**Product**
An unmanned fixed-wing survey aircraft with its own portable launcher. It photographs land from above along a programmed route.

**Who needs it, and why**
Small mapping and forestry crews work far from roads and have no runway or mown strip. Two people bring everything in a van, fly most of a day and repair the aircraft in a plain workshop.

**Volume**
- 30 sets a year.

**Goals and targets**
- Payload: 5 kg, camera included.
- Endurance: at least 6 hours at about 25 m/s.
- Take-off mass: 22 kg at most, with full payload and fuel or charge.
- Wing span: 3.5 m at most.
- Longest packed piece: 2.1 m.
- At full mass, it leaves the launcher at least 10 % faster than it stalls.
- It touches down at 6 m/s or less, with the camera protected.

**Safety**
- The operator stands at least 4 m away when releasing it.
- The launcher cannot be fired without an aircraft on it.
- A ready launcher has a lock that can be seen from a distance.

**Must fit**
- The crews' full-frame reflex camera: body about 146 × 123 × 62 mm, 50 mm lens, 1.15 kg, 1/4-20 tripod thread, looking straight down.
- The crews' ground stakes, 20 mm thick and 700 mm long.
- An 868 MHz radio link.

**Environment**
- Full sun, frost and light rain.
- Grass, stubble and soft soil.
- Fuel spills, if it burns fuel.

The designer's answer:

**1. What the brief asks of the energy on board**

I estimate 20 N of drag at 25 m/s, so 0.5 kW. With a propeller at 60 % that is 0.83 kW at the shaft, or 5 kWh in 6 hours. Lithium packs at 0.2 kWh/kg would weigh 25 kg, more than the whole aircraft may. So it burns petrol, in a bought 36 cm³ four-stroke. A sintered tank holds 4.4 litres, 3.3 kg.

My mass budget is 11.6 kg empty, 5 kg of payload and 3.3 kg of fuel: 19.9 kg. I size everything for 20 kg. The wing has about 1.06 m². At a lift coefficient of 1.22 it stalls at √(2 × 196 / (1.225 × 1.06 × 1.22)) = 15.7 m/s.

**2. A short, hard throw instead of a long rail**

A gentle 6 g launch to 18.8 m/s needs 18.8² / (2 × 59) = 3.0 m of run, which breaks the 2.1 m packing limit unless the rail is jointed. I accept a hard throw over 0.91 m.

- Air at 42 bar on a 40 mm ram gives 5.3 kN. As the air expands it does about 4.3 kJ of work.
- That moves 20 kg of aircraft and about 3.5 kg of ram. Less the climb, the speed is about 19 m/s before losses; I count on 18.8.
- The start is 5,300 / 23.5 = 225 m/s², or 23 g. This load case sizes the mounts of engine and camera and the launch socket.

The barrel is its own air vessel, which saves a tank and a large fast valve. It is 90 × 2.5 mm 6061 tube, with a hoop stress of 4.2 × 85 / 5 = 71 MPa. Two cellular buffers stop the ram.

**3. Leave room for the ram behind the wing**

A pusher propeller would stand where the ram must push, so the propeller is in front. Behind the wing the pod forks: the boom runs above the barrel and the tail cone below it. The fins sit at the tailplane's ends and straddle the barrel.

The ram's spigot enters a socket in the pod, up to 70 mm above the centre of gravity. That gives 4.5 kN × 0.07 m = 315 N·m of pitching moment. The spigot's 23 mm waist, bored 16, sees about 310 MPa, in 42CrMo4 tempered to about 750. A flanged keel and a shelf in the pylon cap spread the load to deck and shells.

**4. Only the aircraft holds the ram back**

A hook in the launcher's fork holds a pin in the aircraft's socket. Without an aircraft, the ram creeps out to its buffers as the air comes in, so there is nothing to fire.

The hook's levers (12 and 50 mm) leave 1.3 kN on a notched sear. I estimate 3.5 N·m to turn it, or 45 N on a line 77 mm out. The line's last 6 m are paid out to the side and aft. A safety pin with an orange streamer locks the sear.

**5. Landing without a strip**

A belly landing at 17 m/s, braked at 0.5 g, slides about 30 m over smooth ground. The crews have none. An 11 m² parachute and a gas-filled cushion under the belly do the work, and the parachute's bridle fires the cushion.

**6. Wings from bought tube and thin formed skins**

Glass-epoxy mouldings would be lighter, but they need moulds and hand lay-up for every shell. The mass limit allows the simpler way.

- The main spars are 30 × 28 mm carbon tube. The joiner inside them is 27.9 × 23 mm. At 6 g it carries about 390 N·m over 1,147 mm³, or 340 MPa, against an assumed 600. That is a factor of 1.76, where aircraft ask 1.5. A 25 mm bore would save about 80 g, but at 515 MPa it leaves only 1.17.
- The skins are drawn from 0.6 mm ASA. Spruce stringers part them into strips about 31 mm wide, so that the sun does not wrinkle them.
- The boom is 42 mm carbon tube with a 0.6 mm wall.

**7. Drives**

| Axis | Needed | Available |
|---|---|---|
| Aileron, 20° at 35 m/s | 750 Pa × 0.0485 m² × 0.08 m × 0.2 = 0.58 N·m | 0.8 N·m |
| Elevator, 25° at 35 m/s | 750 Pa × 0.055 m² × 0.07 m × 0.25 = 0.72 N·m | 0.8 N·m |
| Throttle | about 0.2 N·m | 0.8 N·m |
| Parachute latch | to be measured | 0.8 N·m / 18 mm = 44 N |

The hinge coefficients are estimates. The elevator has only a tenth in hand, so its moment must be measured before release, and a stronger servo fitted if it is higher. Servo arms and horns are equally long, so each surface gets the servo's own torque.

**8. Camera, power and leads**

The camera plate hangs on four rubber buffers. At launch 5 kg pushes aft with 1.1 kN, so the plate's tab comes to rest on two padded plywood knees.

An 80 W generator feeds an 8.4 V bus with two packs. A separate 450 mAh pack keeps the processor and the parachute latch alive if the bus dies. The wing looms run behind the spar to keyed plugs at the roots. The elevator's lead runs inside the boom, and its plug mates as the boom goes home. The tank's hose joints all lie ahead of the firewall. The two 868 MHz aerials stand 1,385 mm out on the wings.

**For making, at 30 sets a year**

- Pod shells, wing and tail skins: ASA sheet formed over male tools, then trimmed. Each shape must leave its tool, so pod and wing part along their middles.
- Aileron and elevator skins: polycarbonate sheet, folded hot round the nose.
- Cowl, hatches, rings, fins, tank and fittings: sintered PA12, which needs no moulds. Most covers are 0.8 mm thick with 1.5 mm rims; the parachute hatch is 1.5 mm throughout.
- Frames, decks and loaded ribs: birch plywood cut from sheet, with those in the pod sealed in epoxy. Stringers, webs and light ribs: spruce.
- Launcher: sawn aluminium tube with turned and milled ends. The ram is steel tube, hard chromed after welding.
- Bought: engine, generator, propeller, servos, carbon tubes, parachute, cushion, seals, buffers, valves and electronics, except the power and autopilot boards, which are my own layouts.

**For assembly and service**

1. Bond frames, decks, tank and sockets, then close the pod shells round them.
2. Bond each wing in its jig and cure it at 50 °C, so the skins draw taut as they cool.
3. Fit throttle servo, batteries and camera through the belly, then cushion and parachute.
4. Bolt on the engine, join its hoses, then fit the cowl, propeller and spinner.
5. Load the barrel with gland, buffers and ram. Close the breech, then add yoke, head, collar and fork.
6. In the field, join wings and boom, slide the aircraft onto the spigot, shut the hook and set the sear.

Once spinner, propeller, back plate and exhaust hose are off, the cowl comes off forwards with every fuel hose still connected. Each aileron servo comes out with its cover.

**Check against the brief**

- Volume, 30 a year: suits these processes; not costed.
- Payload, 5 kg: within the mass budget; the camera stops are to be tested.
- Endurance, 6 h: to be tested. The fuel allows 0.55 kg/h.
- Take-off mass, 22 kg: 19.9 kg by estimate; to be weighed.
- Span, 3.5 m: met, 3.135 m.
- Packed length, 2.1 m: met. The longest piece is the left wing with its joiner, 1.90 m.
- Launch speed 10 % over stall: 18.8 against 15.7 m/s, or 20 %, by calculation; to be tested.
- Touchdown, 6 m/s with the camera protected: to be tested. At 20 kg, a drag coefficient of 0.8 gives 6.0 m/s, and 1.3 gives 4.7. The first leaves no reserve, so the canopy must grow unless its maker proves more.
- Release from 4 m: met. Even led straight out to the side, the 6 m of line leave √(4.43² + 1.65²) = 4.7 m to the wing tip. With 5 m it would be only 3.8 m.
- No shot without an aircraft: met by the layout.
- Visible lock: met from the right, by a 150 mm orange streamer. From the left the tail cone hides it, so a second one must be added there.
- Camera: met; its 146 × 123 × 62 mm body sits on its own plate with a 1/4-20 screw, over a 72 mm window.
- Stakes: met, with two 21 mm holes in the foot. The release line's handle lies over one of them and is lifted off first.
- Radio link: fitted; range to be tested.
- Sun, frost, rain, petrol and soft ground: to be tested. Petrol attacks ASA and polycarbonate, so the skins need a petrol-proof paint. Whether teeth and stakes hold 4.7 kN of recoil in soft soil is still to be worked out.

**Weak spots**

- The wing joiner's strength of 600 MPa is assumed, so it needs a load test. So does the bare spar at the joiner's end: up to 250 N·m over 639 mm³ is 390 MPa, a factor of only 1.5. If it fails, its wall must grow.
- When the buffers stop the ram, 15 kN of air and about 20 kN of buffer force share the gland's two rows of twelve M6 screws. That is about 120 MPa of bearing in a 2 mm wall. A single row would bear with 240 MPa, and holes worn by many shots could then let the gland go while the crew is filling. The barrel needs proof tests all the same. The breech has only one row of twelve, which 23.8 kN of air loads to 165 MPa; if its holes wear, it needs a second row too.
- The crew needs a 42 bar air source, for about 290 litres of free air a shot. None is in the model yet, and the buyer must say what the van can carry.
- Rigging the wings means taking off the service hatch, with four screws.
- With only the light camera aboard, I estimate the balance at 47 % of the mean chord, against a neutral point at 62 %.

design.py (build123d, millimetres) builds the pieces and their assembly, and ends with product, the parts list, where each made piece names the folder of its shop programs. Its other words: bodies: what moves as one, the first standing still; joins: how the copies of a body hold; joints: a tree, each at 0 in the pose drawn; stops: copies that meet at the end of a range; loops: pins that close a linkage; springs: their two ends; cables: drawn only; order: each copy with the way it comes from, and how far; show: about six seconds of the product at work; along: threaded on before the wire is fixed; bends: pressed aside as the other moves; yearly: how many are made in a year; spec: the ratings, loads, sizes and flows of such a product; aside: pushed off its place meanwhile; drives: what moves each axis; tools: tool points with their payload; balances: it walks, flies, swims or balances. Part 1 of 6:

FILE: design.py
"""Survey aircraft on its pneumatic launcher.

Aircraft axes: X to the left wing tip, Y aft from the spinner's back plate, Z up from the thrust line.
"""
import math
from bisect import bisect
from functools import cache
from itertools import accumulate

from build123d import *


PITCH = 28  # launch angle
NOSE = (0, -523, 1073)  # the back plate's centre above the ground
BOND = 0.12  # glue line
PARTING = 0.19 / 2  # half the glue line between two formed halves
SEAM = 0.6  # gap round a hatch
CUT = Mode.SUBTRACT
KEEP = Mode.INTERSECT

POD = [  # station, keel, widest line, top, half width of the belly, half width of the hump, fullness of the hump
    (4, -57, 0, 62, 54, 54, 2), (14, -61, 3, 90, 60, 56, 2.1), (30, -66, 7, 118, 67, 58, 2.3), (55, -71, 13, 145, 78, 61, 2.6),
    (90, -76, 21, 172, 89, 64, 2.9), (140, -81, 30, 203, 101, 69, 3.4), (225, -87, 38, 244, 113, 76, 4.2), (300, -91, 40, 270, 119, 80, 5.2),
    (370, -92, 40, 288, 122, 82, 6), (500, -85, 44, 298, 122, 83, 7), (620, -76, 48, 298, 117, 80, 7), (720, -67, 48, 298, 110, 73, 6),
    (770, -63, 48, 298, 106, 59, 5), (795, -60, 48, 282, 103, 46, 4), (815, -58, 48, 200, 101, 52, 2.8), (835, -56, 48, 148, 99, 86, 2.1),
    (885, -50, 47, 132, 92, 92, 2), (950, -39, 45, 121, 82, 82, 2), (1030, -24, 44, 108, 68, 68, 2), (1120, -2, 44, 88, 47, 47, 2),
    (1185, 19, 44, 68, 25, 25, 2), (1214, 32, 44, 56, 12, 12, 2), (1222, 39, 44, 49, 5, 5, 2)]
WAIST = 85  # height over which the belly runs into the hump
POD_DRAFT = 0.06  # slope at keel and spine, for the mould
POD_WALL, LIP_WALL = 1.5, 1.5
COVER_WALL, COVER_PAD = 0.8, 32  # a cover carries only the air: it keeps the pod's wall at its rim, and on a pad of this diameter round an eye or grommet
UNDER_SKIN = POD_WALL + BOND
UNDER_LIP = UNDER_SKIN + LIP_WALL
COWL_SEAM, CONE_SEAM, POD_MIDDLE = 225, 885, (180, 1000)
RING_LAP, RING_BOND = 18, 11  # a ring's lip under cowl or cone, and its glued part under the shells
COWL_FIELD, CONE_FIELD = (12, COWL_SEAM - RING_LAP - 2), (CONE_SEAM + RING_LAP + 2, 1180)  # from and to where their walls are thin
COAMING_BOND, COAMING_LIP = 9, 14
# Side views of the openings: station, height, corner radius
CAMERA_HATCH = [(236, -120, 0), (300, 38, 30), (486, 38, 45), (500, -120, 0)]
CUSHION_HATCH = [(527, -120, 0), (527, 46, 40), (760, 46, 40), (906, -120, 0)]
SERVICE_HATCH = [(498, 330, 0), (498, 260, 14), (294, 238, 14), (280, 330, 0)]
CHUTE_HATCH = [(722, 330, 0), (722, 284, 14), (690, 258, 14), (546, 258, 14), (522, 330, 0)]
PYLON_CAP = [(774, 330, 0), (774, 116, 20), (930, 116, 0), (930, 330, 0)]
KEEL_T, KEEL_FLANGE, KEEL_FOOT, KEEL_KNEE, SHELF_T = 4, (22, 2), (44, 3), 145, 2  # in the pylon cap; width and thickness of flange and foot, height up to which the keel's rear edge leans aft
# Screws of the covers, on both sides: station, height
COWL_SCREWS = [(216, -56), (216, 66), (216, 222)]
CONE_SCREWS = [(894, 35), (894, 92)]
CAMERA_HATCH_SCREWS = [(309, 28), (470, 18), (266, -64), (486, -40), (488, -63)]
CUSHION_HATCH_SCREWS = [(548, 32), (748, 37), (534, -55), (826, -40)]
SERVICE_HATCH_SCREWS = [(304, 247), (488, 268)]
COVER_SCREW_D, SMALL_SCREW_D, SPOT_FACE, SCREW_BOSS = 3, 2.2, 0.3, 8
INSERT_TOP, INSERT_L, STUD_GRIP, STUD_BARB = 1.6, 6, 4, 3.8  # below a screw's seat: its insert, and the barb of a snap stud with its diameter
NOSE_HOLE = 76
HEAD_WINDOW = (80, 88, 27)  # across, along, corner radius
INLET = (48, 66, 114)  # width, lower and upper edge
OUTLET = (70, 26, 150, -38)  # cooling air, on the left: length, height, station, height of its middle
VENT_TOP, VENT_END, VENT_D = (0, 203, -70), (0, 188, -133), 7
PORT_Y, PORT_D, PORT_Z, GLASS_T = 365, 72, -95, 2
BLISTER_Y, BLISTER = 372, [(PORT_Z, 42, 68), (-89, 50, 92), (-76, 62, 108), (-64, 72, 114), (-50, 83, 118)]  # round the port: height, half width, half length
STATIC_PORT, SWITCH_AT = (345, 207), (540, 119)
SCOOP, SCOOP_D, SCOOP_HOLE = [(840, -20), (CONE_SEAM - 1, -12)], (5, 18), (866, -15, 6)  # on the right: nose and mouth, their diameters, the hole under it
NEEDLE_AT, NEEDLE_HOLE = (179, -37), 5  # the way to the carburettor's needle, on the right
MAIN_SWITCH_AT, CHARGE_AT, FILLER_AT, BUSH_THREAD = (262, 34), (252, -8), (208, 124), 12  # on the left
DRAINS, DRAIN_D = [(0, 425), (0, 476)], 3  # of the camera's bay
RING_Y = 512  # the handling ring under the main frame

# Frames and decks, birch plywood, sealed with petrol-proof epoxy
FIREWALL, MAIN_FRAME, REAR_FRAME = (226, 232), (509, 515), (742, 751)
DECK, UPPER_DECK, DECK_END = (68, 72), (196, 199), 790
HANGER_X, HANGER_T = 44, 6
LOOM_X, LOOM_Z, LOOM_HOLE = 56, 246, 18  # the looms' way through the main frame
BRIDLE_X, BRIDLE_SLOT = 26, (12, 199.5, 239)  # the parachute's bridle passes through it and round the wing's sleeve: width, from and to
LANYARD_AT = (20, 532)  # the cushion's lanyard passes through the rear deck
RISER_Y = 241  # their way up between firewall and tank
FEED_AT, FILL_AT, BREATHER_AT, TANK_BOSS = (-24, 80), (0, 124), (0, 186), 10  # the tank's bosses pass through the firewall
IGNITION_WAY, GENERATOR_WAY, GROMMET_HOLE = (-50, 128), (23.5, -11), 14
TETHER_X, TETHER_Y = -40, 772  # of the cushion's hatch; it is knotted over the rear deck, beside the pylon cap's keel

# Wing: distance from the centre, leading edge, trailing edge
WING_Z = 212
PLAN = [(0, 378, 752), (720, 378, 752), (880, 384, 753), (1060, 402, 755), (1265, 450, 757), (1400, 503, 759), (1490, 548, 759),
        (1535, 588, 752), (1558, 630, 732), (1567.5, 664, 712)]
HALF_SPAN = PLAN[-1][0]
WING_TOP, WING_BOTTOM = 0.08, 0.045  # greatest height above and below the chord, as parts of it
SKIN_SHEET, WING_SKIN, EDGE_T = 0.6, {1: 0.6, -1: 0.55}, 0.3  # the upper and the lower skin are drawn from one sheet size
FAIRING_X, ROOT_X, SEAL_T = 93, 100, 10  # the wing nut squeezes the root seal between them
SPAR_Y, SPAR_Z, SPAR_D, SPAR_WALL, SPAR_END = 493, 6, 30, 1, 1096  # spars, joiner, sleeve and boom are lengths of bought carbon tube
JOINER_D, JOINER_BORE, JOINER_L = 27.9, 23, 660  # ground to slide in the spars
OUTER_SPAR_Y, OUTER_SPAR_Z, OUTER_SPAR_D = 590, 4, 12
RIB_T, BEARING_RIB_T, THIN_WALL, SLEEVE_L = 3, 6, 0.5, 2 * ROOT_X - 1
PLAIN_RIBS, MID_RIB, SPAR_RIB, TIP_RIB = (280, 465), 880, 1090, 1440
STRINGER_T, STRINGER_H = 1.5, {1: 10, -1: 8}  # at the root, under the upper and on the lower skin
NOSE_STRIP = (-2.2, 3.8, 5, 1500)  # the strip behind the leading edge's seam: underside, top, width, outer end
FRONT_PIN, REAR_PIN, PIN_BOSS_X = (410, 5), (680, 3), 66
SEAT_RIBS, SEAT_RIB_T, SEAT_BRIDGE_T = 24, 2.5, 5  # they carry the wing nut's seat, which holds the wing from swinging aft at launch: their pitch, thicknesses
WING_LOOM = (545, 5)
PLUG = (24, 12)
AILERON = (660, 1266)
AILERON_HINGE, AILERON_R, AILERON_CHORD = (674, 3), 10.4, 80
AILERON_SET, AILERON_THROW, AILERON_LINK = 12, 20, 78
SURFACE_SKIN, TORQUE_TUBE_D, HORN_T, FITTING_PLUG = 0.5, 8, 4, 8
AILERON_COVE = 668
HINGE_RIBS = (AILERON[0] - 1 - BEARING_RIB_T, AILERON[1] + 1)
REAR_SPAR = (655, 658)
SERVO_BAY, BAY_LAP, BAY_SCREWS, BAY_SEAT = (628, 688, 560, 624), 10, (568, 616), 1.2
HORN_FITTING_L = 12
HORN_NOTCH = (AILERON[0] - 1, AILERON[0] + HORN_FITTING_L + 3, 659)
AERIAL_AT, AERIAL_PLATE, AERIAL_SCREWS, AERIAL_L = (1385, 640), (52, 46, 1.5), (42, 36), 150
PITOT_X, PITOT_PLATE, PITOT_Z, PITOT_TIP, PITOT_D = -815, (52, 392, 456), -17, 295, 9
PITOT_SCREWS = [(PITOT_X + dx, y) for dx in (-20, 20) for y in (399, 449)]
PITOT_HOSE_Y, PITOT_WAYS, STATIC_HOLES = 424, 2, 32  # total and static pressure each have a way, so far from the axis; the static holes behind the tip

# Boom and tail
BOOM_Z, BOOM_D, BOOM_WALL, BOOM = 271, 42, 0.6, (760, 2090)
SOCKET_END, SOCKET_D, BOOM_BOLT_Y, BOOM_SEAT = 945, (62, 54), 860, 24
BOOM_RELIEFS, RELIEF_RAMP = [(55, 808, 850), (50, 870, 927)], 8  # in the socket's bore, before and behind the bolt: diameter, from and to; the length of their ramps
TAIL_Z, TAIL_LE, TAIL_TE, TAIL_HEIGHT, TAIL_SKIN = 244, 1950, 2182, 11, 0.8
TAIL_CENTRE_X, TAIL_TIP_X, TAIL_LAP = 66, 462, 8
TAIL_SPAR_Y, TAIL_SPAR_D, TAIL_SPAR_L, TAIL_WEB, TAIL_RIB_X = 2005, 10, 2 * TAIL_TIP_X - 1, (2099, 2102), 262
TAIL_STRINGERS, TAIL_STRINGER_H = (2022, 2061), 6  # under both skins
ELEVATOR_HINGE, ELEVATOR_R, ELEVATOR_COVE, ELEVATOR_THROW, ELEVATOR_LINK = 2112, 6.7, 2107, 25, 68
ELEVATOR = (TAIL_CENTRE_X + 1, TAIL_TIP_X - 0.3)
SADDLE_D, SADDLE_Y, SADDLE_SCREWS = 46, 1966, (1982, 2072)
SADDLE_HOLLOW = [(0, -1), (BOOM_D - 4, -1), (BOOM_D - 4, 12), (27, 23), (8, 31), (0, 31)]  # behind the boom's end: diameter, length
CENTRE_WALL, TAIL_BAY = 1.5, (-57, -15, 2024, 2081)
TAIL_BAY_SCREWS = [(x, y) for x in (-36, -20) for y in (2029, 2076)]
BUMPER = (26, 114, 14, 2.5)  # from and to along the span, depth, thickness
SKID = (24, 2090, 1.2)  # width, end, thickness
FIN_X, FIN_LE, FIN_TE, FIN_Z, FIN_HEIGHT, FIN_WALL = 474, 1930, 2178, (32, 375), 10, 0.8
FIN_SCREWS, FIN_SEAT = (2026, 2088), 6
FIN_SLOT = 0.8  # the front socket locates the fin; the rear one and its screw hole are so much longer along the chord, and only keep it from turning

# Thin-wing servo, 30 x 10 x 35, and its ball links
SERVO_CASE, SERVO_EARS, SERVO_HOLES = (-7, 23, 10, -26, 8), (-14, 30, 2), (-11, 27)
ARM_FACE, ARM_T, LONG_ARM, SHORT_ARM = 13, 3, 28, 18
BALL_D, LINK_REACH = 6, 9
BALL_SEAT = ARM_FACE + BALL_D / 2

# Engine, in axes that lean with its cylinder
ENGINE_LEAN, CYLINDER_Y, HEAD_Z = 42, 100, 101
ENGINE_BOLTS, BEAM_X, BEAM_T = (84, 116), 30, 10
ENGINE_PLATE, BUFFER_H = (206, 211), 15
BEAM = [(72, 0), (72, -13), (124, -13, 6), (145, -34, 6), (ENGINE_PLATE[0], -34), (ENGINE_PLATE[0], 0)]
BEAM_SCREWS, BEAM_TAP, ENGINE_BUFFERS = (-7, -28), 13.5, [(44, 36), (-44, 36), (-22, -48), (22, -48)]
BEAM_WINDOW = (154, 186, -26, -8, 6)
THROTTLE_X, THROTTLE_Y, THROTTLE_Z, THROTTLE_TURN = 11, 163, 26, 75  # its lever
THROTTLE_LINK, THROTTLE_SLOPE, BRACKET_SCREWS = 98, 8, [(-16, -16), (-16, 25)]  # the rod runs aft to the servo, on the cold side of the firewall
CRANK_D, JOURNAL_D, ROTOR_HUB = 12, 17, 12
SILENCER_X, SILENCER_Y = 75, 166
PROP_D, PROP_PITCH, PROP_HUB, PROP_HUB_D, PROP_SET = 446, 254, 20, 44, 10
PROP_WASHER_T, CRANK_NOSE = 6, 46
DRIVE_PIN, DRIVE_PIN_R, DRIVE_PIN_SEAT = (4, 24), 13, 8  # four of them, from the rotor's hub through the back plate into the propeller
SPINNER_D, SPINNER_L, SPINNER_TIP, SPINNER_SEAT, BACKPLATE_T = 96, 85, 42, 67, 4

# Tank, camera and equipment
TANK_Y, TANK_WALL, TANK_FOOT, TANK_MOUTH = (252, 506), 1.5, 2.5, (-32, 32, 136, 174)
BARB_D, BARB_L, BARB_SHANK = 3.9, 11, (5, 7)  # for hose of 3 mm bore
TANK_END, TANK_BAFFLES, FEED_END = 3.5, (330, 394, 436, 472), 455  # the rear wall and the baffles take the fuel's surge at launch
DIMPLE = (20, 14, 4)  # floor and roof keep 4.5 from the studs in the decks: their diameters, depth
TANK = [(99, DECK[1] + TANK_FOOT), (99, 90), (77, 135), (61, 192)]
CAMERA_BODY, CAMERA_BASE_Y, CAMERA_BUFFERS = (146, 123, 62), 420, [(x, y) for x in (-84, 84) for y in (322, 404)]
CAMERA_PLATE_T, CAMERA_SCREW_Z = 3, 14
CAMERA_PLATE_Z = DECK[0] - BUFFER_H
CATCH_PILLARS, PILLAR_H, PILLAR_HOLE = [(x, 363) for x in (-84, 84)], 20, 14  # they stop the plate 2 to 3 from its rest, and hold it if a buffer tears
STOP_X, STOP_T, STOP_PAD = 55, 9, (6, -16, 24)
TEE_NUTS = {3: (4.5, 11), 4: (5.5, 15)}  # barrel, flange
BATTERY, BATTERY_Y, STRAP_X, TRAY_H, TRAY_FLOOR = (105, 18, 34), (264, 282), 30, 4, 1.5
RESERVE, RESERVE_Y = (58, 31, 13), 419  # the parachute's own pack, on the upper deck
BOARD, BOARD_R, BOARD_HOLES, BOARD_Y, DAMPER_H, STANDOFF_H = (64, 84, 1.6), 3, (56, 76), 352, 8, 35
POWER_PLUGS = {"regulator": (1.5, -35), "right pack": (-25, -22), "left pack": (25, -22), "charger": (17, -35), "main switch": (4, -9), "ignition": (-25, -4), "switch": (-25, 12),
               "autopilot": (23, 20), "reserve": (25, -11)}
AUTOPILOT_PLUGS = {"right wing": (-26, 2), "left wing": (26, 2), "power": (23, 23.5), "modem": (-26, 24), "latch": (-10, 35), "elevator": (8, 35), "throttle": (-15, -35),
                   "receiver": (2, -35), "camera": (26, -22)}
BAROMETER = (13, -19)  # on the autopilot board
HEAVY_PLUGS, PLUG_H = ("regulator", "right pack", "left pack", "main switch", "autopilot", "power"), (10, 19)  # height of a light and of a heavy plug, mated
GNSS_AT = (717, 226)  # behind the parachute, 320 from the nearest power lead
IGNITION_AT, REGULATOR_AT, MODEM_AT, HEADER_AT, LUG_PITCH = (0, 160), (60, 24), (0, 10), (-68, 62), 76
CHUTE, PILOT_CHUTE = (100, 560, 690, 258), (64, 288.6)  # width, from and to, top; diameter, top
WELL_ROOM, WELL_WALL, WELL_TOP = 2, 0.8, 246  # round the bag
CUSHION = (130, 545, 735, -8)  # width, from and to, underside

# Parachute hatch and its latch
HATCH_HINGE, HATCH_SWING, HINGE_PIN = (CHUTE_HATCH[0][0], 302), 182.1, (3, 35)  # it folds back until it lies on the boom's socket
LATCH_SERVO, LATCH_TRAVEL, BOLT_Z, BOLT_T, BOLT_H, BOLT_TIP, CATCH_Y = (472, 250), 10, 280, 3, 8, 559, 552
LATCH_GUIDE_Y, LATCH_STOP_Y, LATCH_SCREWS = 484, 492, [(14, 248), (14, 280)]
LATCH_SET = math.degrees(math.asin(LATCH_TRAVEL / 2 / SHORT_ARM))

# Launcher, along the aircraft's Y. The barrel is its own air vessel of 7 litres, and the ram starts with 5.3 kN, in line with the aircraft's socket.
# With the loss round the piston it throws the take-off mass of 20 kg at 18.8 m/s; the wing stalls at 15.7. A lighter aircraft takes 2.1 bar a kilogram.
# A hook holds the aircraft, and only the aircraft holds the ram: without it the ram creeps out to its buffers as the air comes in, so that no dry shot can be fired.
LAUNCH_BAR = 42
BARREL_Z, BARREL_D, BARREL_WALL, BARREL = 178, 90, 2.5, (1000, 2350)
BARREL_BORE = BARREL_D - 2 * BARREL_WALL
BARREL_RELIEF = (86, 28, 31)  # the seals enter and pass the screw holes unsqueezed: diameter, depth, end of the lead-in
RAM_D, RAM_WALL, RAM, RAM_DROP = 40, 2, (888, 2309), 17  # the last under the barrel's axis
COLLAR_D, COLLAR, COLLAR_DROP = 84, (900, 920), 3
HEAD_D, HEAD, HEAD_FLAT, YOKE = 100, (920, 958), 42, (958, 968)
HEAD_TOP = 46  # the tailplane passes over the upper flat, and the tail cone lies under the lower one
HEAD_SCREWS = [(side * x, z) for x, z in ((19, 34), (35, -17)) for side in (-1, 1)]
CAP_D, CAP_SPIGOT, CAP_SCREW_AT, CAP_SEAL_AT = 96, 40, 14, 35  # both ends of the barrel
GLAND_ROWS = (10, 23)  # the gland also takes the buffers' push, and has two rows of screws
BUSH_D, BUSH, ROD_SEAL = 46, (908, 980), (50, 7)  # seal and wiper: diameter, length
PISTON_D, PISTON, PISTON_DROP, GUIDE_T = 66, (2285, 2295), 8.5, 15  # pushed home, the guide behind the piston lies on the breech
STOP_BUFFER, BUFFER_BORE = 160, 42  # two of them, with a second guide between
STROKE = PISTON[0] - BARREL[0] - CAP_SPIGOT - 2 * STOP_BUFFER - GUIDE_T
SEAR_Y, SEAR_Z, SEAR_D, SEAR_REST, SEAR_TURN, HANDLE_L = 938, 20, 16, 45, 55, 80
SPIGOT_Z, SPIGOT_D, SOCKET = BARREL_Z - RAM_DROP, 26, (730, 826, 846)  # the socket's front end, its flange and its rear face
SPIGOT_TIP, SPIGOT_FILLET = 734, 1.2
FORK_W, FORK_GAP, FORK_ROOT, FORK_PIN, PIN_D, PIN_L = 34, 21, 875, (864, 188), 8, 32
FORK_FOOT, FORK_SCREWS = (58, 884, 146, 194), [(-22.5, 184), (22.5, 184)]  # its flange: width, front, from and to
FORK = [(COLLAR[0], FORK_FOOT[2]), (COLLAR[0], 214), (872, 211), (846, 198), (846, 178), (FORK_FOOT[1], 178, 8), (FORK_FOOT[1], FORK_FOOT[2])]
CATCH_PIVOT, CATCH_T, CATCH_SLOT, CATCH_TURN = (888, 200), 10, 10.6, 15  # the hook
BREECH_L, PIVOT_Y, TONGUE_W, INLET_Y = 70, 2470, 40, 2398
GAUGE_Y = 2370  # on the left
LEG_Y, LEG_PIVOT, LEG_SPREAD, LEG_D, LEG_WALL = 973, (68, 178), 900, 32, 1.2
LEG_HEAD_L, LEG_PLUG, LEG_PIN_L, POINT_L, EYE_FROM_POINT = 44, 40, 35, 22, 320
TIES, RELEASE_AT = (1050, 1446, 1878, 2297), (-42, 156)
FOOT, FOOT_Y, FOOT_H, FOOT_T, TOOTH = (170, 190), 1776, 26, 3, (20, 14)
BRACKET_T, BRACKET, BRACKET_BOLTS, FOOT_EYES = 4, (-36, 70), [(42, -24), (42, 58)], (1701, 1850)  # the brackets' heels reach to where the recoil meets the foot
STAKE_HOLES = [(-50, 64, 21), (50, 64, 21)]  # the teeth hold half of the 4.7 kN of recoil, and two of the site's 20 x 700 stakes the rest
SHEET_T, SHEET_APEX, SHEET_FLAP = 0.5, (1270, 72), 44
STREAMER_W = 26
SPOOL, SPOOL_AT = (46, 20, 76, 3), (61, 1835)  # the release line's handle, laid down on the foot: flange, core, length, thickness

AIR = Location(NOSE, (-PITCH, 0, 0))
WING = AIR * Pos(0, 0, WING_Z)
TAIL = AIR * Pos(0, 0, TAIL_Z)
LEAN = Rot(0, -ENGINE_LEAN, 0)
ENGINE = AIR * LEAN
BARREL_AXIS = AIR * Pos(0, 0, BARREL_Z)
SIDES = (-1, 1)  # right, left


def sin(degrees):
    return math.sin(math.radians(degrees))


def cos(degrees):
    return math.cos(math.radians(degrees))


def aim(at, z, x=None):
    """The place at a point with its Z along one direction and its X along another."""
    return Location(Plane(Vector(at), x_dir=x, z_dir=z))


def rod(a, b, d):
    a, b = Vector(a), Vector(b)
    return Solid.make_cylinder(d / 2, (b - a).length, Plane(a, z_dir=b - a))


def block(x0, x1, y0, y1, z0, z1):
    return Solid.make_box(abs(x1 - x0), abs(y1 - y0), abs(z1 - z0), Plane((min(x0, x1), min(y0, y1), min(z0, z1))))


def outline(corners, grow=0.0):
    """A flat outline through corners (u, v) or (u, v, radius), grown all round."""
    with BuildSketch() as shape:
        with BuildLine():
            Polyline([c[:2] for c in corners], close=True)
        make_face()
        for u, v, r in (c for c in corners if len(c) > 2 and c[2]):
            fillet(shape.vertices().sort_by_distance((u, v, 0))[0], r)
        if grow:
            offset(amount=grow, kind=Kind.INTERSECTION)
    return shape.face()


def across(face, x0, x1):
    """A side view (station, height) drawn out from x0 to x1."""
    return Solid.extrude(Plane.YZ.offset(x0) * face, (x1 - x0, 0, 0))


def along(face, y0, y1):
    """A front view (across, height) drawn out from station y0 to y1."""
    return Solid.extrude(Plane.XZ.offset(-y0) * face, (0, y1 - y0, 0))


def turned(profile):
    """A half section (diameter, length) turned about Z."""
    with BuildPart() as piece:
        with BuildSketch(Plane.XZ):
            with BuildLine():
                Polyline([(d / 2, z) for d, z in profile], close=True)
            make_face()
        revolve(axis=Axis.Z)
    return piece.part


def tube(d, wall, length):
    return turned([(d - 2 * wall, 0), (d, 0), (d, length), (d - 2 * wall, length)])


def mirrored(piece):
    with BuildPart() as other:
        add(piece.mirror(Plane.YZ))
    return other.part


def blend(rows, s):
    """The row at s, on curves that pass through the given rows and never overshoot them."""
    k = min(max(bisect([r[0] for r in rows], s) - 1, 0), len(rows) - 2)
    rate = lambda i: [(b - a) / (rows[i + 1][0] - rows[i][0]) for a, b in zip(rows[i], rows[i + 1])]
    slope = lambda i: [2 * p * q / (p + q) if p * q > 0 else 0 for p, q in zip(rate(max(i - 1, 0)), rate(min(i, len(rows) - 2)))]
    h = rows[k + 1][0] - rows[k][0]
    t = (s - rows[k][0]) / h
    return [(1 + 2 * t) * (1 - t) ** 2 * a + t * (1 - t) ** 2 * h * p + t * t * (3 - 2 * t) * b + t * t * (t - 1) * h * q
            for a, b, p, q in zip(rows[k], rows[k + 1], slope(k), slope(k + 1))]


def evenly(path, a, b, count):
    """count + 1 values from a to b that part a path into equal lengths."""
    fine = [a + (b - a) * k / 240 for k in range(241)]
    points = [path(v) for v in fine]
    run = [0, *accumulate(math.dist(p, q) for p, q in zip(points, points[1:]))]
    spots = [(bisect(run, s := run[-1] * k / count) - 1, s) for k in range(1, count)]
    return [a, *(fine[i] + (fine[i + 1] - fine[i]) * (s - run[i]) / (run[i + 1] - run[i]) for i, s in spots), b]


def flange(a, b, t, radius, angle, shape):
    """The bend and the flange on the edge a to b of a sheet that lies on z = 0, to the left of that edge.
    A positive angle folds up; shape is the flange's outline (along the edge, away from the bend)."""
    a, b = Vector(*a), Vector(*b)
    way, up = (b - a).normalized(), Vector(0, 0, t)
    axis = Axis(a + Vector(0, 0, t + radius if angle > 0 else -radius), way * (-1 if angle > 0 else 1))
    bend = Solid.revolve(Face(Wire.make_polygon([a, b, b + up, a + up])), abs(angle), axis)
    flat = Face(Wire.make_polygon([a + way * s + way.cross(Vector(0, 0, 1)) * h for s, h in shape]))
    return [bend, Solid.extrude(flat, up).rotate(axis, abs(angle))]


# ---------------------------------------------------------------- the pod's skin
pod_row = cache(lambda y: blend(POD, y))


def pod_point(y, t):
    """(half width, height) of the skin at station y; t runs from -90 at the keel to 90 at the spine."""
    _, keel, mid, top, belly, hump, full = pod_row(y)
    if t < 0:
        x = belly * cos(t)
        return x, mid + (mid - keel - POD_DRAFT * x) * sin(t)
    z = (top - mid) * sin(t)
    x = math.sqrt(max(1 - sin(t) ** full, 0)) * (hump + (belly - hump) * math.exp(-(z / WAIST) ** 2))
    return x, mid + z - POD_DRAFT * x * sin(t)


def pod_normal(y, t):
    (x0, z0), (x1, z1) = pod_point(y, max(t - 0.2, -90)), pod_point(y, min(t + 0.2, 90))
    (u0, w0), (u1, w1) = pod_point(y - 0.5, t), pod_point(y + 0.5, t)
    return Vector(u1 - u0, 1, w1 - w0).cross(Vector(x1 - x0, 0, z1 - z0)).normalized()


def pod_inside(y, t, depth):
    """The point of station y that lies depth under the skin."""
    (x, z), n = pod_point(y, t), pod_normal(y, t)
    step = depth / (n.X ** 2 + n.Z ** 2)
    return Vector(0 if abs(t) == 90 else x - n.X * step, y, z - n.Z * step)


def pod_angle(y, z, depth=0.0):
    low, high = -90, 90
    for _ in range(24):
        t = (low + high) / 2
        low, high = (t, high) if pod_inside(y, t, depth).Z < z else (low, t)
    return t


def pod_spot(y, z, side):
    """The place on the skin at a station and height, with its Z pointing out."""
    t = pod_angle(y, z)
    n = pod_normal(y, t)
    out = Vector(side * n.X, n.Y, n.Z)
    return aim((side * pod_point(y, t)[0], y, z), out, out.cross(Vector(0, 1, 0)))


def pod_rib(y, depth):
    """The left half of a section, from keel to spine."""
    points = [pod_inside(y, t, depth) for t in evenly(lambda t: pod_point(y, t), -90, 90, 20)]
    step = (points[1] - points[0]).length
    ways = [Vector(way, 0, POD_DRAFT).normalized() * step for way in (1, -1)]
    return Edge.make_spline(points, ways, parameters=list(range(21)), scale=False)


def pod_section(y, depth):
    half = pod_rib(y, depth)
    return Wire([half, half.mirror(Plane.YZ)])


def pod_stations(y0, y1):
    spine = lambda y: (y, pod_row(y)[3], 2 * pod_row(y)[4])
    return evenly(spine, y0, y1, max(round(math.dist(spine(y0), spine(y1)) / 16), 4))


@cache
def pod(y0, y1, depth=0.0):
    """All of the pod between two stations that lies deeper than depth under the skin."""
    return Solid.make_loft([pod_section(y, depth) for y in pod_stations(y0, y1)])


def pod_layer(region, outer, inner):
    """What lies in a region of the pod's middle, between two depths under the skin."""
    return (pod(*POD_MIDDLE, outer) & region).cut(pod(*POD_MIDDLE, inner))


def between(y0, y1, x0=-200):
    return block(x0, 200, y0, y1, -200, 400)


def opening(corners, grow=0.0):
    return across(outline(corners, grow), -200, 200)


def screw_seats(spots):
    return [pod_spot(y, z, side) * Pos(0, 0, -SPOT_FACE) for y, z in spots for side in SIDES]


def seat_cuts(spots, play=0.4):
    return [seat * cut for seat in screw_seats(spots) for cut in (rod((0, 0, 0), (0, 0, 3), 2 * COVER_SCREW_D + 0.4), rod((0, 0, -3), (0, 0, 1), COVER_SCREW_D + play))]


def add_bosses(spots, depth=INSERT_TOP + INSERT_L + 1, bore=COVER_SCREW_D + 0.95):
    """Bosses for the inserts of the covers' screws, from the middle of a lip inwards."""
    seats = screw_seats(spots)
    add([seat * rod((0, 0, -UNDER_SKIN - 0.5), (0, 0, -depth), SCREW_BOSS) for seat in seats])
    add([seat * rod((0, 0, 1), (0, 0, -depth - 1), bore) for seat in seats], mode=CUT)


SHELL_OPENINGS = [CAMERA_HATCH, CUSHION_HATCH, SERVICE_HATCH, CHUTE_HATCH, PYLON_CAP]
SHELL_HOLES = [(SPAR_Y, WING_Z + SPAR_Z, SPAR_D + 1), (FRONT_PIN[0], WING_Z + FRONT_PIN[1], 15), (WING_LOOM[0], WING_Z + WING_LOOM[1], 14)]
RING_SEAT = pod_point(RING_Y, -90)[1]
SIDE_HOLES = {-1: [(pod_spot(*STATIC_PORT, -1), 5), (pod_spot(*SWITCH_AT, -1), 6.2), (pod_spot(*SCOOP_HOLE[:2], -1), SCOOP_HOLE[2])],
              1: [(pod_spot(*spot, 1), BUSH_THREAD + 0.2) for spot in (MAIN_SWITCH_AT, CHARGE_AT)]}
FILLER_SEAT, FILLER_GRIP = pod_spot(*FILLER_AT, 1) * Pos(0, 0, -4.5), 2.5


@cache
def plain_shell():
    with BuildPart() as shell:
        add(pod_layer(between(COWL_SEAM, CONE_SEAM, PARTING), 0, POD_WALL))
        add([opening(corners) for corners in SHELL_OPENINGS], mode=CUT)
        add([rod((20, y, z), (150, y, z), d) for y, z, d in SHELL_HOLES], mode=CUT)
        add(rod((0, RING_Y, RING_SEAT - 5), (0, RING_Y, RING_SEAT + 8), 4.5), mode=CUT)
    return shell.part


def pod_shell(side):
    with BuildPart() as shell:
        add(plain_shell() if side > 0 else plain_shell().mirror(Plane.YZ))
        add([spot * rod((0, 0, -5), (0, 0, 5), d) for spot, d in SIDE_HOLES[side]], mode=CUT)
    return shell.part


def make_left_pod_shell():
    return pod_shell(1)


def make_right_pod_shell():
    return pod_shell(-1)


def make_vent_scoop():
    """A half cone that opens aft, and airs the pod."""
    nose, mouth = ((pod_spot(y, z, -1) * Pos(0, 0, -1)).position for y, z in SCOOP)
    length, (small, large) = (mouth - nose).length, SCOOP_D
    with BuildPart() as scoop:
        add(aim(nose, mouth - nose) * turned([(0, 0), (small, 0), (large, length), (large - 2 * POD_WALL, length), (small - POD_WALL, 4), (0, 4)]))
        add(pod(SCOOP[0][0] - 20, CONE_SEAM + 20, -BOND), mode=CUT)
        add(between(CONE_SEAM - SEAM, POD_MIDDLE[1]), mode=CUT)
    return scoop.part


def make_cowl():
    with BuildPart() as cowl:
        add(pod(POD[0][0], COWL_SEAM - SEAM))
        add(pod(POD[0][0] + POD_WALL, COWL_SEAM + 1, POD_WALL), mode=CUT)
        add((pod(POD[0][0], COWL_SEAM - SEAM, COVER_WALL) & between(*COWL_FIELD)).cut(rod(VENT_TOP, VENT_END, COVER_PAD)), mode=CUT)
        add(rod((0, 0, 0), (0, 10, 0), NOSE_HOLE), mode=CUT)
        with BuildSketch(Plane(LEAN * Pos(0, CYLINDER_Y, 60))):
            RectangleRounded(*HEAD_WINDOW)
        extrude(amount=100, mode=CUT)
        w, low, high = INLET
        add(along(outline([(-w / 2, low, 8), (w / 2, low, 8), (w / 2 - 5, high, 10), (5 - w / 2, high, 10)]), 0, 60), mode=CUT)
        with BuildSketch(Plane.YZ.offset(30)):
            with Locations(OUTLET[2:]):
                SlotOverall(*OUTLET[:2])
        extrude(amount=100, mode=CUT)
        add(LEAN * rod((SILENCER_X, SILENCER_Y, -40), (SILENCER_X, SILENCER_Y, -130), 26), mode=CUT)  # exhaust
        add([rod(VENT_TOP, VENT_END, VENT_D + 3), pod_spot(*NEEDLE_AT, -1) * rod((0, 0, -4), (0, 0, 4), NEEDLE_HOLE)], mode=CUT)
        add(FILLER_SEAT * rod((0, 0, 0), (0, 0, 9), BUSH_THREAD), mode=CUT)  # the way to the filler
        add(seat_cuts(COWL_SCREWS), mode=CUT)
    return cowl.part


def make_tail_cone():
    with BuildPart() as cone:
        add(pod(CONE_SEAM + SEAM, POD[-1][0]))
        add(pod(CONE_SEAM - 1, POD[-1][0] - 6, POD_WALL), mode=CUT)
        add(pod(CONE_SEAM + SEAM, POD[-1][0], COVER_WALL) & between(*CONE_FIELD), mode=CUT)
        add(seat_cuts(CONE_SCREWS), mode=CUT)
    return cone.part


def make_cowl_ring():
    """It carries the filler in a cup, sunk so far that the cowl slides over it."""
    with BuildPart() as ring:
        add(pod_layer(between(COWL_SEAM - RING_LAP, COWL_SEAM + RING_BOND), UNDER_SKIN, UNDER_LIP))
        add(pod(*POD_MIDDLE, UNDER_SKIN + 0.3) & FILLER_SEAT * rod((0, 0, -FILLER_GRIP), (0, 0, 9), 21))
        add([FILLER_SEAT * rod((0, 0, z), (0, 0, 9), d) for z, d in ((0, 17), (-5, BUSH_THREAD + 0.3))], mode=CUT)
        add_bosses(COWL_SCREWS)
    return ring.part


def make_cone_ring():
    with BuildPart() as ring:
        add(pod_layer(between(CONE_SEAM - RING_BOND, CONE_SEAM + RING_LAP), UNDER_SKIN, UNDER_LIP))
        add_bosses(CONE_SCREWS)
    return ring.part


def add_hatch(corners, spots=(), play=0.4):
    add(pod_layer(opening(corners, -SEAM), 0, POD_WALL))
    if spots:
        add(seat_cuts(spots, play), mode=CUT)


def clear_opening(corners):
    return opening([(y, z, max(r, COAMING_LIP + 2) if r else 0) for y, z, r in corners], -COAMING_LIP)


def hatch_field(corners):
    """The recess inside a hatch, clear of the rim that lies on its coaming."""
    return pod(*POD_MIDDLE, COVER_WALL) & clear_opening(corners)


def add_coaming(corners, spots=(), *boss):
    add(pod_layer(opening(corners, COAMING_BOND), UNDER_SKIN, UNDER_LIP))
    add(clear_opening(corners), mode=CUT)
    if spots:
        add_bosses(spots, *boss)


def blister(depth):
    with BuildPart() as shape:
        for z, across_r, along_r in BLISTER:
            with BuildSketch(Plane((0, BLISTER_Y, z + depth))):
                Ellipse(across_r - depth / 2, along_r - depth / 2)
        loft()
    return shape.part


def make_camera_hatch():
    with BuildPart() as hatch:
        add_hatch(CAMERA_HATCH, CAMERA_HATCH_SCREWS)
        add(blister(0).cut(pod(*POD_MIDDLE, POD_WALL / 2)))
        add(blister(POD_WALL), mode=CUT)
        add(hatch_field(CAMERA_HATCH), mode=CUT)
        add(rod((0, PORT_Y, PORT_Z - 5), (0, PORT_Y, PORT_Z + 30), PORT_D + 5.2), mode=CUT)
        add([rod((x, y, PORT_Z - 5), (x, y, PORT_Z + 30), DRAIN_D) for x, y in DRAINS], mode=CUT)
    return hatch.part


def make_port_ring():
    """It holds the glass, and ends short of the lens, which swings on its buffers."""
    return turned([(PORT_D + 4, 0), (PORT_D + 5, 0.5), (PORT_D + 5, 20), (PORT_D - 4, 20), (PORT_D - 8, 3), (PORT_D + 0.4, 3), (PORT_D + 0.4, 0)])


def make_port_glass():
    return turned([(0, 0), (PORT_D, 0), (PORT_D, GLASS_T), (0, GLASS_T)])


def make_camera_coaming():
    with BuildPart() as coaming:
        add_coaming(CAMERA_HATCH, CAMERA_HATCH_SCREWS)
    return coaming.part


TETHER_EYE = (TETHER_Y, pod_point(TETHER_Y, -90)[1] + 6)


def make_cushion_hatch():
    """The swelling cushion presses its sides off their snap studs, and it then hangs by its tether."""
    y, z = TETHER_EYE
    with BuildPart() as hatch:
        add_hatch(CUSHION_HATCH, CUSHION_HATCH_SCREWS, 0.1)
        add(hatch_field(CUSHION_HATCH).cut(rod((0, y, z - 20), (0, y, z + 20), COVER_PAD)), mode=CUT)
        add(across(outline([(y - 9, z - 5.8), (y + 9, z - 4.2), (y + 3, z + 5, 3), (y - 3, z + 5, 3)]), -2, 2))  # the tether's eye
        add(rod((-3, y, z), (3, y, z), 4), mode=CUT)
    return hatch.part


def make_cushion_coaming():
    with BuildPart() as coaming:
        add_coaming(CUSHION_HATCH, CUSHION_HATCH_SCREWS, STUD_GRIP, COVER_SCREW_D + 0.2)
    return coaming.part


def make_hatch_stud():  # its split shank is drawn whole
    d = COVER_SCREW_D
    return turned([(0, -STUD_GRIP - 3), (d - 1, -STUD_GRIP - 3), (STUD_BARB, -STUD_GRIP - 0.8), (STUD_BARB, -STUD_GRIP - 0.3), (d, -STUD_GRIP + 0.1), (d, 0), (5.7, 0), (5.7, 0.5), (3, 1.5), (0, 1.5)])


def make_service_hatch():
    with BuildPart() as hatch:
        add_hatch(SERVICE_HATCH, SERVICE_HATCH_SCREWS)
        add(hatch_field(SERVICE_HATCH), mode=CUT)
    return hatch.part


def make_service_coaming():
    with BuildPart() as coaming:
        add_coaming(SERVICE_HATCH, SERVICE_HATCH_SCREWS)
    return coaming.part


SPINE = pod_point(HATCH_HINGE[0], 90)[1]

def make_chute_hatch():
    y, z = HATCH_HINGE
    with BuildPart() as hatch:
        add_hatch(CHUTE_HATCH)
        add(block(-5.4, 12.4, y - 12, y + 5, SPINE - 6, SPINE + 3), mode=CUT)  # room for the hinge post and the spring
        for x0, x1, drop in ((-11.4, -5.4, 1.5), (12.4, 18.4, 2.7)):
            add([across(outline([(y - 20, SPINE - drop), (y - 3, SPINE - drop), (y + 2, z - 2), (y - 1.2, z + 3)]), x0, x1), rod((x0, y, z), (x1, y, z), 6.8)])
        add(rod((-30, y, z), (30, y, z), HINGE_PIN[0] + 0.3), mode=CUT)
        add(block(-7, 7, CATCH_Y, CATCH_Y + 5, BOLT_Z - BOLT_H / 2 - 4, SPINE - 0.7))  # the catch
        ramp = outline([(CATCH_Y + 4, SPINE - 0.9), (CATCH_Y + 4, BOLT_Z - BOLT_H / 2 - 4), (CATCH_Y + 8, BOLT_Z - BOLT_H / 2 - 4), (CATCH_Y + 39, SPINE - 0.9)])
        add([across(ramp, x, x + 2) for x in (-6, 4)])  # lines slide up them and over the catch
        add(block(-2.2, 2.2, CATCH_Y - 1, CATCH_Y + 6, BOLT_Z - BOLT_H / 2 - 0.05, BOLT_Z + BOLT_H / 2 + 1), mode=CUT)
    return hatch.part


def make_chute_coaming():
    y, z = HATCH_HINGE
    with BuildPart() as coaming:
        add_coaming(CHUTE_HATCH)
        add(block(-5, 13, y - 22, y - 1, SPINE - 6, SPINE), mode=CUT)
        add(block(-5, 16, y - 1, y + 4, SPINE - 22, SPINE - 4.9))  # the spring's abutment
        post = [(y - 7, SPINE - 10), (y + 2, SPINE - 10), (y + 2, SPINE - 3), (y - 0.8, SPINE - 3), (y - 0.8, SPINE + 0.4), (y + 5, SPINE + 0.4),
                (y + 4, z + 4.5, 3.5), (y - 5, z + 4.5, 3.5), (y - 7, z - 2)]
        add(across(outline(post), -5, 5))
        add(rod((-30, y, z), (30, y, z), HINGE_PIN[0] + 0.1), mode=CUT)
    return coaming.part


SPRING_TIPS = [(11.3, HATCH_HINGE[0] - 1.3, SPINE - 20), (6.2, HATCH_HINGE[0] - 26, SPINE - 5)]


def make_hatch_spring():
    """A torsion spring, wound 90 degrees in the shut hatch. It throws the hatch up into the wind, which lays it flat."""
    y, z = HATCH_HINGE
    with BuildPart() as spring:
        add(aim((5.6, y, z), (1, 0, 0)) * tube(6.4, 1, 6.2))
        add(rod((11.3, y - 2.6, z), SPRING_TIPS[0], 0.9))
        add(rod((6.2, y, z - 2.7), SPRING_TIPS[1], 0.9))
    return spring.part


def make_pylon_cap():
    """The hump's rear end: the boom's socket and the seat of the launch socket.
    A flanged keel takes the launch's push and pitching moment down to the rear deck, and a shelf takes the push out to the shells."""
    front, floor, seam = REAR_FRAME[1] + BOND, DECK[1] + BOND, PYLON_CAP[0][0]
    keel = [(front, floor), (DECK_END, floor), (SOCKET[1], KEEL_KNEE), (SOCKET[1], SPIGOT_Z), (front, SPIGOT_Z)]
    (flange_w, flange_t), (foot_w, foot_t) = KEEL_FLANGE, KEEL_FOOT
    with BuildPart() as cap:
        add(across(outline(keel), -flange_w / 2, flange_w / 2))  # keel
        add([across(outline(keel, -flange_t), side * KEEL_T / 2, side * flange_w) for side in SIDES], mode=CUT)
        add(block(-foot_w / 2, foot_w / 2, front, DECK_END, floor, floor + foot_t))
        add(pod_layer(opening(PYLON_CAP, -0.2) & between(0, CONE_SEAM), 0, POD_WALL))
        for grow, inward, outer, inner, short in ((COAMING_BOND, 8, UNDER_SKIN, UNDER_LIP, 1), (-2, 7, POD_WALL / 2, UNDER_SKIN + LIP_WALL / 2, 2)):  # its lip
            add(pod_layer(opening(PYLON_CAP, grow).cut(opening(PYLON_CAP, -inward)) & between(0, CONE_SEAM - RING_BOND - short), outer, inner))
        for y0, y1, depth in ((front, seam + 5, UNDER_SKIN + LIP_WALL / 2), (seam + 4, SOCKET[1] - 2, POD_WALL / 2)):  # shelf
            add(pod(*POD_MIDDLE, depth) & block(-200, 200, y0, y1, SPIGOT_Z - SHELF_T / 2, SPIGOT_Z + SHELF_T / 2))
        add(block(-1.5, 1.5, front, 790, SPIGOT_Z, BOOM_Z))  # web
        add(rod((0, front, BOOM_Z), (0, 800, BOOM_Z), BOOM_D + 5))
        add(aim((0, 786, BOOM_Z), (0, 1, 0)) * turned([(0, 0), (BOOM_D + 4, 0), (SOCKET_D[0], 30), (SOCKET_D[1], SOCKET_END - 789), (SOCKET_D[1] - 5, SOCKET_END - 786), (0, SOCKET_END - 786)]))
        add(rod((0, front, SPIGOT_Z), (0, SOCKET[1], SPIGOT_Z), SPIGOT_D + 14))
        add(rod((0, BOOM[0], BOOM_Z), (0, SOCKET_END + 1, BOOM_Z), BOOM_D + 0.3), mode=CUT)
        for d, y0, y1 in BOOM_RELIEFS:
            add(aim((0, 0, BOOM_Z), (0, 1, 0)) * turned([(0, y0), (BOOM_D, y0), (d, y0 + RELIEF_RAMP), (d, y1 - RELIEF_RAMP), (BOOM_D, y1), (0, y1)]), mode=CUT)
        add(along(Pos(0, BOOM_Z) * plug_hole(), front - 1, BOOM[0] + 1), mode=CUT)  # for the tail's socket
        add(rod((0, front - 1, SPIGOT_Z), (0, SOCKET[1] + 1, SPIGOT_Z), SPIGOT_D + 6.2), mode=CUT)
        add(rod((0, SOCKET[1], SPIGOT_Z), (0, SOCKET[1] + 40, SPIGOT_Z), SPIGOT_D + 10.6), mode=CUT)
        add(rod((0, BOOM_BOLT_Y, BOOM_Z - 40), (0, BOOM_BOLT_Y, BOOM_Z + 40), 5.3), mode=CUT)
        add([rod((0, BOOM_BOLT_Y, BOOM_Z + way * BOOM_SEAT), (0, BOOM_BOLT_Y, BOOM_Z + way * 40), 13) for way in SIDES], mode=CUT)
    return cap.part


SOCKET_FLANGE_AT, SOCKET_L = SOCKET[1] - SOCKET[0], SOCKET[2] - SOCKET[0]
SOCKET_D_OUT, LUG_D, LUG_W, LUG_END, LUG_BORE = SPIGOT_D + 10, 72, FORK_GAP - 0.6, FORK_PIN[0] + PIN_D - SOCKET[0], 38
SOCKET_PROFILE = [(SPIGOT_D, 0), (SPIGOT_D + 5, 0), (SPIGOT_D + 6, 0.5), (SPIGOT_D + 6, SOCKET_FLANGE_AT), (SOCKET_D_OUT, SOCKET_FLANGE_AT), (LUG_D, SOCKET_L - 4), (LUG_D, LUG_END - 4),
                  (LUG_D - 8, LUG_END), (LUG_BORE, LUG_END), (LUG_BORE, SOCKET_L), (SPIGOT_D + 2.6, SOCKET_L), (SPIGOT_D, SOCKET_L - 1.3)]
LUG_PIN = (SPIGOT_Z - FORK_PIN[1], FORK_PIN[0] - SOCKET[0])


def socket_section():
    """The socket's round, and the strip on top of it from which its two lugs are cut."""
    with BuildSketch() as section:
        Circle(SOCKET_D_OUT / 2)
        Rectangle(LUG_W, LUG_D / 2 + 1, align=(Align.CENTER, Align.MAX))
        fillet(section.vertices().filter_by_position(Axis.Y, -SOCKET_D_OUT / 2, -1), 6)
    return section.face()


def make_launch_socket():
    """The spigot pushes on its rear face and the hook pulls on the pin in its lugs, so that the cocked ram's 5.3 kN stay in this one piece."""
    with BuildPart() as socket:
        add(turned(SOCKET_PROFILE))
        add(upright(socket_section(), 0, LUG_END), mode=KEEP)
        add(block(-CATCH_SLOT / 2, CATCH_SLOT / 2, -LUG_D, 0, SOCKET_L, LUG_END), mode=CUT)
        add(rod((-LUG_W, *LUG_PIN), (LUG_W, *LUG_PIN), PIN_D), mode=CUT)
    return socket.part


# ---------------------------------------------------------------- frames and decks
def add_frame(stations, depth=UNDER_SKIN):
    """A frame that fits the narrower of its two stations."""
    faces = [Pos(0, stations[0] - y, 0) * Face(pod_section(y, depth)) for y in stations]
    add(Solid.extrude(min(faces, key=lambda f: f.area), (0, stations[1] - stations[0], 0)))


def frame_holes(stations, holes):
    return [rod((x, stations[0] - 1, z), (x, stations[1] + 1, z), d) for x, z, d in holes]


def window(u0, u1, v0, v1, r=10):
    return outline([(u0, v0, r), (u1, v0, r), (u1, v1, r), (u0, v1, r)])


def leaning(x, z):
    """A point of the engine's axes, in the aircraft's."""
    return x * cos(ENGINE_LEAN) - z * sin(ENGINE_LEAN), x * sin(ENGINE_LEAN) + z * cos(ENGINE_LEAN)


def lugs(at, upright=False):
    return [(at[0] + way * LUG_PITCH / 2 * (not upright), at[1] + way * LUG_PITCH / 2 * upright) for way in SIDES]


THROTTLE_AXLE = (THROTTLE_Y + THROTTLE_LINK * cos(THROTTLE_SLOPE), THROTTLE_Z - THROTTLE_LINK * sin(THROTTLE_SLOPE))  # the servo's
THROTTLE_WAY, BOOT = (THROTTLE_X + BALL_D / 2, 1.5), (10, 12)  # in the engine's axes; its boot: bore, length
FIREWALL_WAYS = [IGNITION_WAY, GENERATOR_WAY, leaning(*THROTTLE_WAY)]
TANK_BOSSES = [FEED_AT, FILL_AT, BREATHER_AT]


def make_firewall():
    with BuildPart() as wall:
        add_frame(FIREWALL, UNDER_LIP + BOND)
        add(frame_holes(FIREWALL, [(*leaning(x, z), 4.5) for x, z in ENGINE_BUFFERS]), mode=CUT)
        add(frame_holes(FIREWALL, [(x, z, TEE_NUTS[3][0] - 0.05) for x, z in lugs(IGNITION_AT) + lugs(HEADER_AT, True)]), mode=CUT)
        add(frame_holes(FIREWALL, [(x, z, 3.4) for x, z in lugs(REGULATOR_AT, True) + [leaning(*spot) for spot in BRACKET_SCREWS]]), mode=CUT)
        add(frame_holes(FIREWALL, [*((x, z, TANK_BOSS + 0.4) for x, z in TANK_BOSSES), *((x, z, GROMMET_HOLE) for x, z in FIREWALL_WAYS)]), mode=CUT)
    return wall.part


RING_NUT_Z = RING_SEAT + 11


def bridle_slot(play=0.0):
    w, low, high = BRIDLE_SLOT
    return window(play - w / 2, w / 2 - play, low + play, high - play, 3 - play)


def make_main_frame():
    behind_tank = outline([(-88, 92, 20), (88, 92, 20), (58, 176, 24), (-58, 176, 24)])
    with BuildPart() as frame:
        add_frame(MAIN_FRAME)
        add([along(w, MAIN_FRAME[0] - 1, MAIN_FRAME[1] + 1) for w in (behind_tank, window(-42, 42, 34, 54, 8), window(-52, 52, -56, -18, 16))], mode=CUT)
        add(frame_holes(MAIN_FRAME, [(side * x, z, d) for side in SIDES for x, z, d in ((LOOM_X, LOOM_Z, LOOM_HOLE), (82, 28, 40))]), mode=CUT)
        add([along(Pos(side * BRIDLE_X, 0) * bridle_slot(), 0, 999) for side in SIDES], mode=CUT)
        add(frame_holes(MAIN_FRAME, [(x, z, 3.4) for x, z in lugs(MODEM_AT) + LATCH_SCREWS]), mode=CUT)
        add(block(-3, 3, 0, 999, BOLT_Z - 6, BOLT_Z + 6), mode=CUT)
        add([block(-2.25, 2.25, 0, 999, RING_SEAT - 5, RING_NUT_Z + 9), block(-3.65, 3.65, 0, 999, RING_NUT_Z, RING_NUT_Z + 3.5)], mode=CUT)  # the ring's nut
    return frame.part


def make_bridle_guide():
    """It lines the top of a slot, and turns the bridle up to the canopy over a radius of 10."""
    (w, _, high), (front, back) = BRIDLE_SLOT, MAIN_FRAME
    with BuildPart() as guide:
        add(across(outline([(back, high - 2), (back + 11, high - 2, 10), (back + 11, high + 14, 5), (back, high + 14)]), -w / 2, w / 2))
        add(along(bridle_slot(0.1), front, back + 0.5) & block(-w, w, 0, 999, high - 2, high))
    return guide.part


def make_rear_frame():
    with BuildPart() as frame:
        add_frame(REAR_FRAME, UNDER_SKIN + 0.1)
        add(block(-200, 200, 0, 999, -200, DECK[1]), mode=CUT)
        add(frame_holes(REAR_FRAME, [(0, SPIGOT_Z, SPIGOT_D + 6.3), (0, BOOM_Z, 30), (-48, 106, 38), (48, 106, 38)]), mode=CUT)
    return frame.part


def add_deck(y0, y1, heights, depth=UNDER_SKIN + 0.05):
    stations = [y0 + (y1 - y0) * k / 10 for k in range(11)]
    edge = [(min(pod_inside(y, pod_angle(y, z, depth), depth).X for z in heights), y) for y in stations]
    with BuildSketch(Plane.XY.offset(heights[0])) as plan:
        with BuildLine():
            for side in SIDES:
                Spline([(side * x, y) for x, y in edge])
            for x, y in (edge[0], edge[-1]):
                Line((-x, y), (x, y))
        make_face()
    extrude(plan.sketch, heights[1] - heights[0], dir=(0, 0, 1))
    if y0 < COWL_SEAM + RING_BOND:  # notches for the cowl ring
        add([block(side * (edge[0][0] - 2.5), side * 200, 0, COWL_SEAM + RING_BOND + 1, 0, 400) for side in SIDES], mode=CUT)


def upright(face, z0=0, z1=400):
    return Solid.extrude(Pos(0, 0, z0) * face, (0, 0, z1 - z0))


def deck_holes(holes):
    return [rod((x, y, 0), (x, y, 400), d) for x, y, d in holes]


BATTERY_ENDS = (BATTERY_Y[0] - BATTERY[1] / 2, BATTERY_Y[1] + BATTERY[1] / 2)
BOARD_POSTS = [(i * BOARD_HOLES[0] / 2, BOARD_Y + k * BOARD_HOLES[1] / 2) for i in SIDES for k in SIDES]


def riser_slot(left):
    return window(-56, left, RISER_Y - 5, RISER_Y + 7, 5)


def make_front_deck():
    with BuildPart() as deck:
        add_deck(FIREWALL[1], MAIN_FRAME[0], DECK)
        add([upright(w) for w in (riser_slot(94), window(-56, 56, 316, 410, 16), window(-44, 44, 428, 490, 16))], mode=CUT)
        add(deck_holes([(x, y, TEE_NUTS[4][0] - 0.05) for x, y in CAMERA_BUFFERS + CATCH_PILLARS]), mode=CUT)
    return deck.part


def make_rear_deck():
    with BuildPart() as deck:
        add_deck(MAIN_FRAME[1], DECK_END, DECK)
        add([upright(window(-38, 38, y, y + 44, 14)) for y in (574, 634)], mode=CUT)
        add([upright(window(side * 58, side * 92, 528, 700, 14)) for side in SIDES], mode=CUT)
        add(deck_holes([(*LANYARD_AT, 8), (TETHER_X, TETHER_Y, 4)]), mode=CUT)
    return deck.part


def make_upper_deck():
    with BuildPart() as deck:
        add_deck(FIREWALL[1], MAIN_FRAME[0], UPPER_DECK)
        add([upright(w) for w in (riser_slot(56), window(-44, 44, 260, 300, 14))], mode=CUT)
        add(deck_holes([(0, BOARD_Y, 44), (0, 468, 50), *((x, y, 3.4) for x, y in BOARD_POSTS)]), mode=CUT)
    return deck.part
